Utilities and factories correct their power factor with outdoor banks of high-voltage capacitors. When one capacitor fails, its neighbours discharge into it and its case can burst. We need an outdoor high-voltage fuse, one for each capacitor, that cuts off the failed unit, leaves the rest of the bank working, and shows from outside the fence which one has gone.

Each fuse connects a busbar with a vertical face to the terminal stud of a 100 kvar capacitor below it, which draws 16 A. It stands in rain and sun for years. The bank's own fitters put it back in service with spanners, with the bank isolated, discharged and earthed. What they must replace after an ordinary operation should be small and cheap.

This is a cheap product, bought by the hundred. The maker's trade is outdoor electrical fittings. Simple tools made for this product are affordable, but assembly is bench work by hand and must need no adjusting.

| Item | Target or limit |
|---|---|
| Volume | 30,000 a year |
| System | 12 kV, 50 Hz, 75 kV impulse |
| Carries without opening, in air at 40 °C | 27.5 A |
| Opens at 37.5 A | within 75 s |
| Clears | 3.6 kA; 15 kJ of discharge |
| Open gap after operating | at least 120 mm, as 75 kV impulse asks |
| Creepage along the insulating body | at least 160 mm |
| Insulating body with its end fittings | at most 280 mm long |
| Fitter's pull along the current path | 60 N |
| Sign that it has operated | at least 30 mm across |
| Mass, complete | at most 400 g |
| Busbar fixing | M10 |
| Capacitor terminal | M16 stud |

# The design

**What kind of fuse**

The fuse has two different faults to deal with. A slowly failing capacitor draws a little too much current, and the fuse must notice 37.5 A while ignoring 27.5 A. A dead short brings 3.6 kA and 15 kJ at once.

A sealed, sand-filled current-limiting fuse would handle the short well, but its silver must run the length of the body. Even a straight 0.5 mm silver wire 180 mm long has 15 mΩ and loses 9 W at 25 A, and the whole body is scrap after one fault. An expulsion fuse needs only 30 mm of silver: 2.4 mΩ cold, 1.5 W. The arc makes gas from a fibre wall, the gas blows out of an open end, and ordinarily only the link inside is renewed. The fault level is modest, so I take the expulsion fuse and leave its clearing to a type test.

**The tube**

Vulcanised fibre gives the gas but soaks up rain. So the liner is fibre, bore 12, and a glass-epoxy shell is wound straight onto it, 22 outside and 16 inside. I allow 100 bar while it clears, an estimate. The shell alone then carries 10 × (11² + 8²)/(11² − 8²) = 32 MPa of hoop stress, under the 60 MPa I set myself.

The tube is 196 long with 15 bonded into an aluminium ferrule, which leaves 181 bare for creepage. Paint covers the bare length, and a poured epoxy bead closes the joint to rain.

**Getting the broken end out**

At small currents there is little gas, so something must pull the lower half of the link out. The flexible tail weighs about 30 g, a pull of 0.29 N, against an estimated 1.6 N to bend it over the tube's rim. Gravity alone loses. I use a spring arm on the capacitor's terminal: the fitter bends it up to the mouth and hitches the tail through its eye. The same wire carries the flag, which swings about 230 mm when the fuse operates.

A plain 160 mm wire arm of 2 mm, wound through 100°, would strain at least 1.75 × 1/160 = 1.1%, or 2,100 MPa. A four-turn coil of 16 mm mean diameter brings the working length to about 270 mm. The moment is then 190,000 × 0.785 × 1.75/270 = 970 N mm and the stress 1,230 MPa, against 1,850 for stress-relieved 301 wire. At 162 mm from the coil that is 6 N. Of the 100°, 40° is preload against a stop and 60° is swing, which moves the eye 162 mm.

That travel decides the link's layout. With the fusible wire just under the cap, the lower joint would start 173 mm up the bore and stop 11 short of the mouth. A copper shank lowers everything, but its tip stays live after the fuse has operated, and needs its 160 of creepage down the bore. A shank 100 long would leave 103. At 40 long the tip lies 163 up, and the joint's top lies 133 up and comes out 29 clear. The pull at that moment is 52/100 of 6 N, or 3.1 N. Wire of 1.6 mm would leave 1.3 N, below what the tail needs, and three turns with 10° of preload 1.6 N, all of which the tail takes to bend.

**The link**

Silver alone cannot take a fitter's pull: 60 N on 0.5 mm wire is 306 MPa, far beyond soft silver. A 0.7 mm nichrome wire beside it takes the load at 156 MPa. It has about 35 times the silver's resistance, so it carries some 3% of the current, and it burns through soon after the silver goes. The silver is bowed by 1 mm, which gives 0.1 mm of slack; at 60 N the nichrome stretches only about 0.02.

Silver melts at 961 °C, too hot for a slow overload inside a fibre tube. A bead of tin on its middle melts at 232 °C and dissolves the silver. I estimate 160 °C at the bead at 25 A, and opening in about 36 s at 37.5 A.

A narrow fibre arc tube, 6.4 bore with a 0.8 wall, surrounds the wires to make small arcs produce enough pressure. A big fault bursts it, and the liner takes over.

The tail is a bare tinned copper rope of 5.3 mm² in 0.1 mm wires, limp enough to hitch, 635 long. It runs at 4.7 A/mm².

**Top contact and mountings**

The link ends in a button 17.5 across and 2 thick. It sits in a recess 1 deep on the ferrule's neck, and the cap screws down on it by M22 × 1.5. If the cap met the ferrule first, the contact could be loose, so a 0.8 mm seam stays open there and all the thread's force goes through the button. The cap's M10 hole is blind with a 1.8 floor, so no rain gets in from above. It is 28 deep, so that the bolt of 25 also goes home without the bracket, as it is packed. Contact grease protects the aluminium.

The bracket is aluminium strip, 35 × 8, bent 60°. On a vertical bar face it leans the holder 30° outward, with the exhaust pointing down and away. On the capacitor, a 2 mm steel plate fits the M16 stud. An M8 bolt anchors the spring to it, and an arched tongue over the coil stops the arm. The tail's far end goes under the capacitor's own clamp, so the M8 bolt is never loosened on site.

**Making it**

Tube, liner and arc tube are wound, which asks for plain cylinders. Cap and ferrule are turned from bar of one size, with thread reliefs. At 30,000 a year, press tools pay for bracket, plate and flag; holes stay clear of the bends. Link head and joint sleeve are cold-headed from copper wire, drilled, tinned and crimped, which avoids cutting a 17.5 bar down to a 6 mm shank. The spring comes off a wire former. Bolts, nut, conical washers, rivet and tin bead are bought.

The shell is wound on the liner and bonded into the ferrule, the bead is poured with the mouth up, and the label goes on. The silver goes into the head's barrel, the tin bead is threaded onto it and reflowed, and the nichrome and the sleeve follow; then both wires are crimped into head and sleeve, and the tail into the sleeve. The arc tube slides up over the tail and is glued to the shank. The link goes in tail first, then cap, washer and bolt. The flag is riveted to the spring, and the spring bolted to its plate with the arm sprung under the tongue, which takes 2.4 N at the eye. Bracket, holder and ejector are packed loose.

**Check against the brief**

- Volume: the processes suit 30,000 a year. Nothing is adjusted: the wires bottom in their barrels, and the preload is formed into the spring. Cost: not costed.
- 27.5 A carried, 37.5 A opened within 75 s: to be tested. The estimate of 36 s passes; the 160 °C is for 25 A, and the bead's heat at 27.5 A in air at 40 °C has still to be worked out.
- 12 kV, 75 kV impulse, 3.6 kA and 15 kJ: to be tested.
- Open gap 120 mm: to be tested. It is 192 if the wires burn back to their barrels. If half-length stubs survive it is the 162 of the draw, until the loose end drops and hangs from the eye.
- Creepage: met on the outside, 181 mm. Down the bore it is 163 from the head's tip to the mouth, but a half-length stub leaves 148, a miss. The shank must be 12 shorter; the joint then still comes out 17 clear.
- Body length: met, 250 mm over the bolt head.
- 60 N pull: to be tested. The nichrome's direct stress is 156 MPa, but bending as the sleeve tilts may bring it to about 275, against a yield near 420. The bracket sees 60 × 53/373 = 9 MPa in a pull along the holder, and 60 × 153/373 = 25 MPa straight down from the mouth, which hangs about 153 mm out from the bar. Strip 2.5 thick would see about 250 there, against a yield near 190.
- Sign: met in size, a red disc 40 mm across. Parallel to the terminal plate it would be edge-on at eye height, so the wire's end is bent square and the disc rests upright on a level plate, facing the way the arm points. From the side it is still edge-on, so it needs a second disc crosswise, not drawn yet; how well it shows from the fence is to be tested.
- Mass: met, 376 g.
- M10 and M16 fixings: met, with holes of 11 and 17.
- Service with spanners: missed. Cap and ferrule are round, and both need flats to tighten and free the cap.
- Years of rain and sun: not shown. Paint, bead and the fibre at the mouth need a weathering test, and the force that the cocked spring loses over the years must be worked out.

The main weak spot is the bracket. At 100 bar the 12 mm bore recoils with 1.1 kN. Strip 2.5 thick would be cheaper, but it yields near 130 N, and a severe fault would throw a live holder out of place. Holding 1.1 kN takes strip over 7 mm thick. So it is 8 thick, with an inner bend radius of twice that, and sees 1,130 × 53/373 = 161 MPa against a yield near 190. As the 100 bar is an estimate, the short shank gives the arc more wall to make gas from, and the kick is sudden, the clearing test must show that it holds. Before that, the pressure's rise must be worked out: a load applied at once can double the stress to 322 MPa, past yield, and would take a thicker or stronger strip. The arm still pulls with 2.4 N at its stop, above the 1.6 N that the tail takes to bend, but the draw depends on the fitter hitching the tail close to the mouth, for which the tail must get a mark.

design.py (build123d, millimetres) builds the pieces and their assembly, and ends with product, the parts list, where each made piece names the folder of its shop programs. Its other words: bodies: what moves as one, the first standing still; joins: how the copies of a body hold; joints: a tree, each at 0 in the pose drawn; after: joints that move first; holds_by: the pair that keeps a setting, or hand, or load; lifted: off the floor for this move; flexible: thin and springy; stops: copies that meet at the end of a range; cables: drawn only; order: each copy with the way it comes from, and how far; show: about six seconds of the product at work; set: formed after fitting; comes_out: pulls right out; beside: lies by the product; flexes: a piece that bends as the hinge; in_place: wound, tied or threaded where it sits; yearly: how many are made in a year; spec: the ratings, loads, sizes and flows of such a product; tools: tool points with their payload; harnesses: wires and cables with their ends, holds and runs, cut to length.

FILE: design.py
"""Expulsion fuse for one shunt capacitor, 12 kV 25 A: holder, bracket and ejector, as the kit is delivered."""
from math import acos, asin, atan2, degrees, radians, tan

from build123d import *


# Holder
TUBE_D, TUBE_L = 22, 196
LINER_D, BORE, SOCKET_L = 16, 12, 15
RESIN, GLUE_GAP = 0.02, 0.1  # a side: under the glass that is wound on the liner, and in the socket
CAP_D, CAP_L, CAP_EDGE = 27, 42, 1.5
COLLAR_L, SEAM, BREAK = 18, 0.8, 0.3  # the seam stays open, so that the cap clamps the link's button
NECK_D, NECK_PITCH, NECK_L, NECK_LEAD = 22, 1.5, 12, 1.2  # ISO metric fine M22 x 1.5, 6H/6g
RECESS_D, RECESS_L = 17.8, 1  # centres the link's button on its seat
RELIEF_L, NECK_RELIEF_D, CAP_RELIEF_D = 3, 19.6, 22.4
BOLT_D, BOLT_PITCH, BOLT_L = 10, 1.5, 25  # ISO metric M10, length; through the bracket it reaches 15 into the cap
TAPPED_L, DRILLED_L = 25.7, 28  # the bolt's hole is blind, so that no rain reaches the button
BEAD_D, BEAD_LIP, BEAD_L = 26, 0.3, 2.5
LABEL_L, LABEL_T, LABEL_GAP, LABEL_ARC, LABEL_TURN = 58, 0.1, 10, 105, -149

# Link
AMPS = 25
BUTTON_D, BUTTON_T, HEAD_R = 17.5, 2, 0.4
SHANK_D, SHANK_L = 6, 40  # leaves 163 of bore below the head's tip; the sleeve's top lies 133 inside the mouth, within the arm's draw
ELEMENT_D, FREE_L = 0.5, 30  # silver
SPOT_D, SPOT_HOLE = 2, 0.7  # the tin spot parts it at about 320 C, within a minute at 1.5 x the rated current
BOW, BOW_ANGLE, BOW_R, CREST_L = 1, 6, 5, 6  # the element is bowed, so the strain wire bears the pull
STRAIN_D, STRAIN_X, ELEMENT_X = 0.7, -0.3, 0.4  # side by side in the barrels
BARREL_D, BARREL_BORE, CRIMP_AF, CRIMP_L = 3, 1.4, 2.5, 7  # the hexagon die closes barrel and wires, 6.1 mm2, to 5.4
CUP_D, CUP_BORE, CUP_AF, CUP_L = 5, 3.6, 3.9, 11  # the hexagon die closes cup and tail, 14.7 mm2, to 13.2
CRIMPED_TAIL_D, WEB_L, STEP_ANGLE = 2.5, 4, 30
ARC_TUBE_D, ARC_TUBE_BORE, ARC_TUBE_L = 8, 6.4, 180
TAIL_L, STRANDS, STRAND_D = 635, 7, 1.1
STRAND_MM2, FINE_D = 0.75, 0.1  # each strand is a bunch of 96 annealed wires, so the tail follows the arm freely

# Bracket
BRACKET_W, BRACKET_T, BRACKET_R, BRACKET_BEND = 35, 8, 16, 60  # thick enough for the recoil of a severe fault
LONG_LEG, SHORT_LEG = 64, 47
BRACKET_HOLE, BRACKET_HOLE_END = 11, 14  # lug M10, on the busbar and on the cap

# Terminal plate, about the anchor bolt
PLATE_W, PLATE_T, PLATE_CORNER, PLATE_BACK, PLATE_FRONT = 30, 2, 10, 59, 30
STUD_HOLE, STUD_X = 17, -42  # lug M16, on the capacitor's stud, whose own clamp and nut take the tail's end too
ANCHOR_D, ANCHOR_HOLE, ANCHOR_L = 8, 8.4, 16  # ISO metric M8; it clamps the spring alone and stays tight on site
TONGUE_W, TONGUE_ROOT, TONGUE_TIP = 13.5, 2, 5
ARCH_R, ARCH_ANGLE, ARCH_RISE, ARCH_FALL, KNEE_R = 18, 30, 4, 2, 3

# Spring arm and flag
WIRE_D, WIRE_BEND_R, PITCH = 2, 4, 2.2
ANCHOR_R, ANCHOR_WRAP = 5.5, 320
COIL_X, COIL_R, COIL_TURNS = 44, 8, 4
ARM_L, EYE_R, EYE_TURNS, EXTENSION_L = 156.5, 5.5, 2, 56
END_R, END_WRAP, RIVET_D, RIVET_HOLE = 3.1, 280, 4, 4.1
FLAG_D, FLAG_T, FLAG_LEG = 40, 0.5, 11  # the leg brings the disc's edge level with the wire
PRELOAD, ARMED = 40, 60  # degrees; armed, the eye pulls with 6 N at 1230 MPa; it travels 162, and has 3.1 N left as the sleeve comes out

# Bought parts
M10_HEAD, M8_HEAD, M8_NUT, RIVET_HEAD = (16, 6.4), (13, 5.3), (13, 6.8), (7, 2.4)  # across, high
M10_WASHER, M8_WASHER = (20, 10.2, 1.6), (18, 8.4, 2)  # conical spring washers, pressed flat: outside, bore, thick
HEAD_DENT = (11, 0.4)  # in the anchor bolt's head: across, deep
BOLT_POINT, CAP_BOLT_TURN, ANCHOR_TURN = 0.6, -15, 10

CAVITY_L = NECK_L - RECESS_L + BUTTON_T - SEAM
WIRE_L = FREE_L + 2 * CRIMP_L
BOW_RUN = BOW / tan(radians(BOW_ANGLE))
SLEEVE_L = CUP_L + WEB_L + CRIMP_L
BASE = (Align.CENTER, Align.CENTER, Align.MIN)
TOP = (Align.CENTER, Align.CENTER, Align.MAX)


def tube(outside, inside, length):
    with BuildPart() as piece:
        with BuildSketch():
            Circle(outside / 2)
            Circle(inside / 2, mode=Mode.SUBTRACT)
        extrude(amount=length)
    return piece.part


def make_tube():
    return tube(TUBE_D, LINER_D, TUBE_L)


def make_liner():
    return tube(LINER_D - 2 * RESIN, BORE, TUBE_L)


def make_ferrule():
    with BuildPart() as ferrule:
        Cylinder(CAP_D / 2, COLLAR_L, align=BASE)
        chamfer(ferrule.edges().filter_by(GeomType.CIRCLE), BREAK)
        with Locations((0, 0, COLLAR_L)):
            Cylinder(NECK_RELIEF_D / 2, RELIEF_L, align=BASE)
        with Locations((0, 0, COLLAR_L + NECK_L)):
            Cylinder(NECK_D / 2, NECK_L - RELIEF_L, align=TOP)
        chamfer(ferrule.edges().sort_by(Axis.Z)[-1], NECK_LEAD)
        Cylinder(TUBE_D / 2 + GLUE_GAP, SOCKET_L, align=BASE, mode=Mode.SUBTRACT)
        chamfer(ferrule.edges().group_by(Axis.Z)[0].sort_by(SortBy.RADIUS)[0], BREAK)
        with Locations((0, 0, COLLAR_L + NECK_L)):
            Hole(RECESS_D / 2, RECESS_L)
        Hole(BORE / 2)
    return ferrule.part


def make_seal():
    """Epoxy bead that keeps water out of the joint of tube and ferrule."""
    with BuildPart() as seal:
        Cone(BEAD_D / 2, TUBE_D / 2 + BEAD_LIP, BEAD_L, align=BASE)
        Hole(TUBE_D / 2)
    return seal.part


def make_cap():
    """Its floor is the link's contact; floor and thread are coated with contact grease."""
    with BuildPart() as cap:
        Cylinder(CAP_D / 2, CAP_L, align=BASE)
        fillet(cap.edges().sort_by(Axis.Z)[-1], CAP_EDGE)
        chamfer(cap.edges().sort_by(Axis.Z)[0], BREAK)
        Cylinder(NECK_D / 2, CAVITY_L, align=BASE, mode=Mode.SUBTRACT)
        with Locations((0, 0, CAVITY_L)):
            Cylinder(CAP_RELIEF_D / 2, RELIEF_L, align=TOP, mode=Mode.SUBTRACT)
        with Locations((0, 0, CAP_L)):
            Hole(BOLT_D / 2, TAPPED_L)
            Hole((BOLT_D - BOLT_PITCH) / 2, DRILLED_L)
    return cap.part


def make_label():
    with BuildPart() as label:
        with BuildSketch(Plane.XZ):
            with Locations((TUBE_D / 2, 0)):
                Rectangle(LABEL_T, LABEL_L, align=Align.MIN)
        revolve(revolution_arc=LABEL_ARC)
    return label.part


def wire_crimp():
    """Section of a barrel that is closed on element and strain wire."""
    with BuildSketch() as section:
        RegularPolygon(CRIMP_AF / 2, 6, major_radius=False)
        for x, d in ((ELEMENT_X, ELEMENT_D), (STRAIN_X, STRAIN_D)):
            with Locations((x, 0)):
                Circle(d / 2, mode=Mode.SUBTRACT)
    return section.sketch


def tail_crimp():
    """Section of the cup that is closed on the tail."""
    with BuildSketch() as section:
        RegularPolygon(CUP_AF / 2, 6, major_radius=False)
        Circle(CRIMPED_TAIL_D / 2, mode=Mode.SUBTRACT)
    return section.sketch


def step_length(d):
    """Of the cone that leads from this diameter down to a barrel."""
    return (d - BARREL_D) / 2 / tan(radians(STEP_ANGLE))


def make_link_head():
    step = step_length(SHANK_D)
    with BuildPart() as head:
        Cylinder(BUTTON_D / 2, BUTTON_T, align=BASE)
        Cylinder(SHANK_D / 2, SHANK_L - step, align=TOP)
        fillet(head.edges().filter_by(GeomType.CIRCLE).filter_by_position(Axis.Z, 0, BUTTON_T), HEAD_R)
        with Locations((0, 0, -SHANK_L)):
            Cone(BARREL_D / 2, SHANK_D / 2, step, align=BASE)
        with BuildSketch(Plane.XY.offset(-SHANK_L)):
            add(wire_crimp())
        extrude(amount=-CRIMP_L)
    return head.part


def make_joint_sleeve():
    step = step_length(CUP_D)
    with BuildPart() as sleeve:
        extrude(tail_crimp(), CUP_L)
        with Locations((0, 0, CUP_L + WEB_L - step)):
            Cylinder(CUP_D / 2, WEB_L - step, align=TOP)
            Cone(CUP_D / 2, BARREL_D / 2, step, align=BASE)
        with BuildSketch(Plane.XY.offset(SLEEVE_L)):
            add(wire_crimp())
        extrude(amount=-CRIMP_L)
    return sleeve.part


def element_line():
    crest = (WIRE_L - CREST_L) / 2
    start = crest - BOW_RUN
    with BuildLine(Plane.XZ) as line:
        FilletPolyline((0, 0), (0, start), (BOW, crest), (BOW, WIRE_L - crest), (0, WIRE_L - start), (0, WIRE_L), radius=BOW_R)
    return line.wire()


def make_element():
    with BuildPart() as element:
        with BuildSketch():
            Circle(ELEMENT_D / 2)
        sweep(path=element_line())
    return element.part


def make_tin_spot():
    """A solder preform, threaded onto the element's middle and reflowed. On an overload it dissolves the silver before the arc tube gets hot."""
    with BuildPart() as spot:
        Sphere(SPOT_D / 2)
        Hole(SPOT_HOLE / 2)
    return spot.part


def make_strain_wire():
    with BuildPart() as wire:
        Cylinder(STRAIN_D / 2, WIRE_L, align=BASE)
    return wire.part


def make_arc_tube():
    return tube(ARC_TUBE_D, ARC_TUBE_BORE, ARC_TUBE_L)


def make_bracket():
    """The outer faces of the legs meet in the z axis."""
    short, long = Plane.XZ, Plane.XZ.rotated((0, 0, -BRACKET_BEND))
    with BuildPart() as bracket:
        with BuildSketch():
            with BuildLine():
                FilletPolyline(long.x_dir * -LONG_LEG, (0, 0), (SHORT_LEG, 0), radius=BRACKET_R + BRACKET_T)
                offset(amount=BRACKET_T, side=Side.LEFT)
            make_face()
        extrude(amount=BRACKET_W, dir=(0, 0, 1))
        for leg, x in ((short, SHORT_LEG - BRACKET_HOLE_END), (long, BRACKET_HOLE_END - LONG_LEG)):
            with Locations(leg.location * Pos(x, BRACKET_W / 2)):
                Hole(BRACKET_HOLE / 2, BRACKET_T)
    return bracket.part


def tongue_line():
    """The tongue's upper face from the side: up, over the coil, down and out."""
    with BuildLine() as line:
        edge = Line((PLATE_FRONT, 0), (PLATE_FRONT + TONGUE_ROOT, 0))
        for radius, angle, straight in ((KNEE_R, ARCH_ANGLE, ARCH_RISE), (ARCH_R + PLATE_T, -2 * ARCH_ANGLE, ARCH_FALL),
                                        (KNEE_R, ARCH_ANGLE, TONGUE_TIP)):
            edge = JernArc(edge @ 1, edge % 1, radius, angle)
            edge = Line(edge @ 1, edge @ 1 + edge % 1 * straight)
    return line.wire()


def make_terminal_plate():
    with BuildPart() as plate:
        with BuildSketch() as outline:
            with Locations((-PLATE_BACK, 0)):
                Rectangle(PLATE_BACK + PLATE_FRONT, PLATE_W, align=(Align.MIN, Align.CENTER))
            fillet(outline.vertices().group_by(Axis.X)[0], PLATE_CORNER)
            Circle(ANCHOR_HOLE / 2, mode=Mode.SUBTRACT)
            with Locations((STUD_X, 0)):
                Circle(STUD_HOLE / 2, mode=Mode.SUBTRACT)
        extrude(amount=-PLATE_T)
        with BuildSketch(Plane.XZ.offset(-PLATE_W / 2)):
            make_face(tongue_line().offset_2d(PLATE_T, side=Side.RIGHT).edges())
        extrude(amount=TONGUE_W, dir=(0, -1, 0))
    return plate.part


# The arm rests against the knee at the end of the tongue's arch.
COIL_Z = WIRE_D / 2 - COIL_R
KNEE = tongue_line().edges().filter_by(GeomType.CIRCLE).sort_by(Axis.X)[-1].arc_center - (COIL_X, COIL_Z)
DROOP = degrees(asin((COIL_R + WIRE_D / 2 + PLATE_T + KNEE_R) / KNEE.length) - atan2(KNEE.Y, KNEE.X))

# Necks and leads bring loops and eye into line with the arm.
ANCHOR_NECK = degrees(acos(WIRE_BEND_R / (ANCHOR_R + WIRE_BEND_R)))
END_NECK = degrees(acos(WIRE_BEND_R / (END_R + WIRE_BEND_R)))
EYE_LEAD = degrees(atan2(WIRE_BEND_R, EYE_R))
ANCHOR_LEG = COIL_X - WIRE_BEND_R * tan(radians(ANCHOR_NECK))
SPRING_START = Rot(0, 0, ANCHOR_NECK - ANCHOR_WRAP) * Pos(0, -ANCHOR_R, WIRE_D / 2)
SPRING = [  # feed, turn about the wire, bend angle, radius, pitch
    (0, 0, ANCHOR_WRAP / 2, ANCHOR_R, 0),  # loop under the anchor bolt, in two strokes
    (0, 0, ANCHOR_WRAP / 2, ANCHOR_R, 0),
    (0, 180, ANCHOR_NECK, WIRE_BEND_R, 0),
    (ANCHOR_LEG, 90, 360 * COIL_TURNS + DROOP, COIL_R, PITCH),  # torsion coil
    (ARM_L, 90 - EYE_LEAD, 90, WIRE_BEND_R, 0),
    (0, -90, 360 * EYE_TURNS - 2 * EYE_LEAD, EYE_R, -PITCH),  # eye for the tail
    (0, -90, 90, WIRE_BEND_R, 0),
    (EXTENSION_L, -90 - EYE_LEAD, DROOP + 90, WIRE_BEND_R, 0),  # sets the flag square to the plate, so that it rests upright
    (FLAG_LEG, 90, END_NECK, WIRE_BEND_R, 0),
    (0, 180, END_WRAP / 2, END_R, 0),  # loop under the rivet, in two strokes
    (0, 0, END_WRAP / 2, END_R, 0),
]


def spring_line():
    """The wire's centre line; it runs along the frame's x and bends toward its y."""
    frame, edges = SPRING_START, []
    for feed, turn, angle, radius, pitch in SPRING:
        if feed:
            edges.append(frame * Edge.make_line((0, 0), (feed, 0)))
        centre, rise = frame * Pos(feed, 0) * Rot(turn, 0, 0) * Pos(0, radius), pitch * angle / 360
        if pitch:
            bend = Edge.make_helix(abs(pitch), abs(rise), radius, normal=(0, 0, rise), lefthand=pitch < 0)
            bend = bend.rotate(Axis.Z, (bend @ 0).get_signed_angle(Vector(0, -1, 0), Vector(0, 0, 1)))
        else:
            bend = Edge.make_circle(radius, start_angle=-90, end_angle=angle - 90)
        edges.append(centre * bend)
        frame = centre * Pos(0, 0, rise) * Rot(0, 0, angle) * Pos(0, -radius)
    return edges


def make_spring_arm():
    path = Wire(spring_line())
    with BuildPart() as spring:
        with BuildSketch(Plane(path @ 0, z_dir=path % 0)):
            Circle(WIRE_D / 2)
        sweep(path=path)
    return spring.part


def make_flag():
    return tube(FLAG_D, RIVET_HOLE, FLAG_T)


def hexagon(flats, height):
    with BuildPart() as piece:
        Cylinder(0.58 * flats, height, align=BASE)
        chamfer(piece.edges().filter_by(GeomType.CIRCLE), flats / 16)
        with BuildSketch():
            RegularPolygon(flats / 2, 6, major_radius=False)
        extrude(amount=height, mode=Mode.INTERSECT)
    return piece.part


def bolt(d, length, head):
    with BuildPart() as piece:
        add(hexagon(*head))
        Cylinder(d / 2, length, align=TOP)
        chamfer(piece.edges().sort_by(Axis.Z)[0], BOLT_POINT)
    return piece.part


def make_cap_bolt():
    return bolt(BOLT_D, BOLT_L, M10_HEAD)


def make_cap_washer():
    return tube(*M10_WASHER)


def make_anchor_bolt():
    across, deep = HEAD_DENT
    with BuildPart() as piece:
        add(bolt(ANCHOR_D, ANCHOR_L, M8_HEAD))
        with Locations((0, 0, M8_HEAD[1])):
            Hole(across / 2, deep)
    return piece.part


def make_anchor_washer():
    return tube(*M8_WASHER)


def make_anchor_nut():
    with BuildPart() as nut:
        add(hexagon(*M8_NUT))
        Hole(ANCHOR_D / 2)
    return nut.part


def make_rivet():
    (across, high), grip = RIVET_HEAD, WIRE_D + FLAG_T
    with BuildPart() as rivet:
        with BuildSketch(Plane.XZ):
            with BuildLine():
                Polyline((across / 2, 0), (RIVET_D / 2, 0), (RIVET_D / 2, -grip), (across / 2, -grip))
                TangentArc((0, high), (across / 2, 0), tangent=(1, 0))
                TangentArc((0, -grip - high), (across / 2, -grip), tangent=(1, 0))
                Line((0, high), (0, -grip - high))
            make_face()
        revolve()
    return rivet.part


# Heights along the holder, from its mouth
FERRULE_Z = TUBE_L - SOCKET_L
CAP_Z = FERRULE_Z + COLLAR_L + SEAM
SEAT_Z = FERRULE_Z + COLLAR_L + NECK_L - RECESS_L
WIRES_Z = SEAT_Z - SHANK_L - WIRE_L
SLEEVE_Z = WIRES_Z + CRIMP_L - SLEEVE_L
WASHER_Z = CAP_Z + CAP_L + M10_WASHER[2]
CAP_OFF = 360 * NECK_L / NECK_PITCH

HOLDER_LEAN = degrees(atan2((CAP_D - TUBE_D) / 2, FERRULE_Z + BREAK))
HOLDER = Pos(129.5, -11.5, TUBE_D / 2) * Rot(0, 0, -11.6) * Rot(0, HOLDER_LEAN - 90, 0)
BRACKET = Pos(-142, -9.5, 0) * Rot(0, 0, 25)
EJECTOR = Pos(-72, -37, 14.33) * Rot(0, 0, 1.8) * Rot(0, -8.7, 0) * Rot(-18.4, 0, 0)
UNDER_PLATE = EJECTOR * Pos(0, 0, -PLATE_T - M8_WASHER[2])
FLAG = EJECTOR * Pos(spring_line()[-1].arc_center) * Rot(0, -90, 0)
UP, FACE, SIDE = Plane(HOLDER).z_dir, Plane(EJECTOR).z_dir, Plane(EJECTOR).y_dir
FLAG_BACK = Plane(FLAG).z_dir
TAIL_WAY = [[60, 2.8, 12], [95, -4.4, 11.5],  # down the bore
            [122, -12, 11], [133, -6, 11], [134, 4, 10], [112, 24, 7], [80, 44, 6], [16, 70, 6], [-51, 100, 3],
            [-60, 112, 2], [-54, 126, 2], [-39, 127, 2], [40, 107, 2], [120, 87, 2]]  # turns back away from the cap
TAIL_START, TAIL_END = (HOLDER * Pos(0, 0, SLEEVE_Z)).position, [203, 66, 2]

if __name__ == "__main__":
    assembly = Compound(children=[
        HOLDER * make_tube(),  # Tube-1
        HOLDER * make_liner(),  # Liner-1
        HOLDER * Pos(0, 0, FERRULE_Z) * make_ferrule(),  # Ferrule-1
        HOLDER * Pos(0, 0, FERRULE_Z) * Rot(180, 0, 0) * make_seal(),  # Seal-1
        HOLDER * Pos(0, 0, FERRULE_Z - LABEL_GAP - LABEL_L) * Rot(0, 0, LABEL_TURN) * make_label(),  # Label-1
        HOLDER * Pos(0, 0, SEAT_Z) * make_link_head(),  # Link head-1
        HOLDER * Pos(ELEMENT_X, 0, WIRES_Z) * make_element(),  # Element-1
        HOLDER * Pos(ELEMENT_X + BOW, 0, WIRES_Z + WIRE_L / 2) * make_tin_spot(),  # Tin spot-1
        HOLDER * Pos(STRAIN_X, 0, WIRES_Z) * make_strain_wire(),  # Strain wire-1
        HOLDER * Pos(0, 0, SLEEVE_Z) * make_joint_sleeve(),  # Joint sleeve-1
        HOLDER * Pos(0, 0, SEAT_Z - HEAD_R - ARC_TUBE_L) * make_arc_tube(),  # Arc tube-1
        HOLDER * Pos(0, 0, CAP_Z) * make_cap(),  # Cap-1
        HOLDER * Pos(0, 0, CAP_Z + CAP_L) * make_cap_washer(),  # Cap washer-1
        HOLDER * Pos(0, 0, WASHER_Z) * Rot(0, 0, CAP_BOLT_TURN) * make_cap_bolt(),  # Cap bolt-1
        BRACKET * make_bracket(),  # Bracket-1
        EJECTOR * make_terminal_plate(),  # Terminal plate-1
        EJECTOR * make_spring_arm(),  # Spring arm-1
        EJECTOR * Pos(0, 0, WIRE_D) * Rot(0, 0, ANCHOR_TURN) * make_anchor_bolt(),  # Anchor bolt-1
        UNDER_PLATE * make_anchor_washer(),  # Anchor washer-1
        UNDER_PLATE * Pos(0, 0, -M8_NUT[1]) * make_anchor_nut(),  # Anchor nut-1
        FLAG * Pos(0, 0, -WIRE_D / 2 - FLAG_T) * make_flag(),  # Flag-1
        FLAG * Pos(0, 0, WIRE_D / 2) * make_rivet(),  # Rivet-1
    ])

product = {
    "name": "Capacitor expulsion fuse, 12 kV 25 A",
    "yearly": 30000,
    "pieces": {
        "Tube": {"folder": "tube", "material": "insulation winding", "finish": "#8a98a8 paint"},  # glass cloth and epoxy
        "Liner": {"folder": "liner", "material": "insulation winding", "finish": "#8c3b2a plastic"},  # vulcanised fibre
        "Ferrule": {"folder": "ferrule", "material": "aluminium 6061-T6", "finish": "aluminium", "threads": [
            {"male": True, "d": NECK_D, "pitch": NECK_PITCH, "from": [0, 0, COLLAR_L + RELIEF_L], "to": [0, 0, COLLAR_L + NECK_L]}]},
        "Seal": {"folder": "seal", "material": "cast epoxy", "finish": "#77794f plastic"},
        "Label": {"folder": "label", "material": "polyester film", "finish": "white plastic"},
        "Link head": {"folder": "link_head", "material": "copper ETP", "finish": "tin", "set": True},
        "Element": {"folder": "element", "material": "fine silver", "finish": "silver"},
        "Tin spot": {"bought": f"solder preform, tin Sn99.9 bead {SPOT_D} mm", "finish": "tin", "grams": 0.03},
        "Strain wire": {"folder": "strain_wire", "material": "nichrome", "finish": "stainless steel"},
        "Joint sleeve": {"folder": "joint_sleeve", "material": "copper ETP", "finish": "tin", "set": True},
        "Arc tube": {"folder": "arc_tube", "material": "insulation winding", "finish": "#8c3b2a plastic"},  # vulcanised fibre
        "Cap": {"folder": "cap", "material": "aluminium 6061-T6", "finish": "aluminium", "threads": [
            {"male": False, "d": NECK_D, "pitch": NECK_PITCH, "from": [0, 0, 0], "to": [0, 0, CAVITY_L - RELIEF_L]},
            {"male": False, "d": BOLT_D, "pitch": BOLT_PITCH, "from": [0, 0, CAP_L - TAPPED_L], "to": [0, 0, CAP_L]}]},
        "Cap washer": {"bought": f"NF E25-511 Z M{BOLT_D} conical contact washer", "finish": "zinc steel", "material": "spring steel"},
        "Cap bolt": {"bought": f"ISO4017 M{BOLT_D}x{BOLT_L}", "finish": "zinc steel"},
        "Bracket": {"folder": "bracket", "material": "aluminium 5052-H32", "finish": "aluminium"},
        "Terminal plate": {"folder": "terminal_plate", "material": "structural steel S355", "finish": "zinc steel"},
        "Spring arm": {"folder": "spring_arm", "material": "stainless spring steel 301", "finish": "stainless steel", "flexible": True},
        "Anchor bolt": {"bought": f"ISO4017 M{ANCHOR_D}x{ANCHOR_L}", "finish": "yellow zinc"},
        "Anchor washer": {"bought": f"DIN6796 M{ANCHOR_D} conical spring washer", "finish": "yellow zinc", "material": "spring steel"},
        "Anchor nut": {"bought": f"ISO4032 M{ANCHOR_D}", "finish": "yellow zinc"},
        "Flag": {"folder": "flag", "material": "galvanised steel DX51D", "finish": "#9c2233 paint"},
        "Rivet": {"bought": f"RIVET {RIVET_D}x{WIRE_D + FLAG_T}", "finish": "#9c2233 paint"},  # named by its grip, set from a 4 x 7 blank; dipped with the flag
    },
    "bodies": {"kit": ["Tube-1"], "cap": ["Cap-1", "Cap washer-1", "Cap bolt-1"], "arm": ["Spring arm-1", "Flag-1", "Rivet-1"]},
    "joins": [
        ["Liner-1", "Tube-1", "glue"], ["Tube-1", "Ferrule-1", "glue"], ["Label-1", "Tube-1", "glue"],
        ["Seal-1", "Ferrule-1", "glue"], ["Seal-1", "Tube-1", "glue"], ["Arc tube-1", "Link head-1", "glue"],
        ["Tin spot-1", "Element-1", "solder"],
        *[[barrel, wire, "crimp"] for barrel in ("Link head-1", "Joint sleeve-1") for wire in ("Element-1", "Strain wire-1")],
    ],
    "joints": [
        {"name": "cap", "type": "screw", "on": "kit", "moves": "cap", "at": HOLDER.position, "axis": UP, "pitch": NECK_PITCH,
         "range": [0, CAP_OFF], "comes_out": True, "holds_by": ["Cap-1", "Link head-1"]},
        # The coil bends, with no pin. It is cocked on the capacitor, tongue down, and the tail holds it there, not a stop
        {"name": "arm", "type": "hinge", "on": "kit", "moves": "arm", "at": (EJECTOR * Pos(COIL_X, 0, COIL_Z)).position, "axis": SIDE,
         "range": [0, ARMED], "flexes": "Spring arm-1", "lifted": True},
    ],
    "stops": [{"joint": "cap", "at": 0, "between": ["Cap-1", "Link head-1"]},
              {"joint": "arm", "at": 0, "between": ["Spring arm-1", "Terminal plate-1"]}],
    "beside": ["Bracket-1"],
    "harnesses": [{  # the bare rope; on site it is hitched through the eye, and goes on with slack to the capacitor's stud
        "name": "Tail", "after": "Joint sleeve-1",
        # The ferrule is the joint sleeve's cup; the open end is the rope's solder-dipped tip
        "ends": {"sleeve": {"on": "Joint sleeve-1", "drawn": "Joint sleeve-1", "by": "ferrule", "at": TAIL_START, "out": -UP},
                 "free": {"by": "open", "at": TAIL_END, "out": [-0.97, 0.25, 0]}},
        "runs": [{"via": ["sleeve", TAIL_L, *TAIL_WAY, "free"], "cover": "twisted"}],
        "cables": STRANDS * [{"kind": f"grey {STRAND_MM2} mm2 extra flexible bare tinned copper, wires of {FINE_D} mm", "d": STRAND_D,
                              "from": "sleeve", "to": "free", "cores": [["Line", "1", "1", f"grey {STRAND_MM2} mm2", AMPS / STRANDS]]}],
    }],
    "order": [
        {"put": ["Liner-1"]},
        {"put": ["Tube-1"], "in_place": "wound"},
        {"put": ["Ferrule-1"], "from": UP, "travel": SOCKET_L + 5},
        {"put": ["Seal-1"], "in_place": "poured"},
        {"put": ["Label-1"], "from": [0, -1, 0], "travel": 20},
        {"group": "link", "steps": [
            {"put": ["Link head-1"]},
            {"put": ["Element-1"], "from": -UP, "travel": CRIMP_L + 5},
            {"put": ["Tin spot-1"], "path": [-UP * CREST_L / 2, -UP * BOW_RUN - Plane(HOLDER).x_dir * BOW, -UP * (CRIMP_L + 10)]},
            {"put": ["Strain wire-1"], "from": -UP, "travel": WIRE_L},
            {"put": ["Joint sleeve-1"], "from": -UP, "travel": CRIMP_L + 5},
            {"put": ["Arc tube-1"], "from": -UP, "travel": ARC_TUBE_L + 5},
        ]},
        {"put": ["@link"], "from": UP, "travel": ARC_TUBE_L + 5},  # tail first
        {"put": ["Cap-1"], "from": UP, "travel": CAVITY_L + 5},
        {"put": ["Cap washer-1"], "from": UP, "travel": 10},
        {"put": ["Cap bolt-1"], "from": UP, "travel": BOLT_L + 5},
        {"group": "ejector", "steps": [
            {"group": "arm", "steps": [
                {"put": ["Spring arm-1"]},
                {"put": ["Flag-1"], "from": -FLAG_BACK, "travel": 10},
                {"put": ["Rivet-1"], "from": FLAG_BACK, "travel": 10},
            ]},
            {"put": ["Terminal plate-1"]},
            {"put": ["@arm"], "from": -SIDE, "travel": PLATE_W},
            {"put": ["Anchor bolt-1"], "from": FACE, "travel": ANCHOR_L + 5},
            {"put": ["Anchor washer-1"], "from": -FACE, "travel": ANCHOR_L},
            {"put": ["Anchor nut-1"], "from": -FACE, "travel": ANCHOR_L},
        ]},
        {"put": ["@ejector"], "from": [0, 0, 1], "travel": 50},
        {"put": ["Bracket-1"], "from": [0, 0, 1], "travel": 50},
    ],
    "show": [
        {"move": {"arm": ARMED}, "seconds": 2.2}, {"move": {"arm": 0}, "seconds": 0.4},
        {"move": {"cap": CAP_OFF}, "seconds": 1.8}, {"move": {"cap": 0}, "seconds": 1.6},
    ],
    "spec": {
        "mates": [["Terminal plate-1", "lug M16", (EJECTOR * Pos(STUD_X, 0, 0)).position, FACE], ["Bracket-1", "lug M10"], ["Cap-1", "M10"]],
        "swap": {"pull": UP, "grip": "Link head-1", "release": "cap", "live": False, "tools": True},
        "volts": 12000, "amps": AMPS, "hz": 50, "ka": 3.6, "bil_kv": 75, "watts_lost": 3, "grams": 376,
        "hot": {"Element-1": 160, "Strain wire-1": 100},
        "loads": [{"in": "Tube-1", "bar": 100},  # while it clears
                  {"on": "Joint sleeve-1", "newtons": 60, "way": -UP, "at": TAIL_START}],  # the fitter's pull on the tail
    },
}
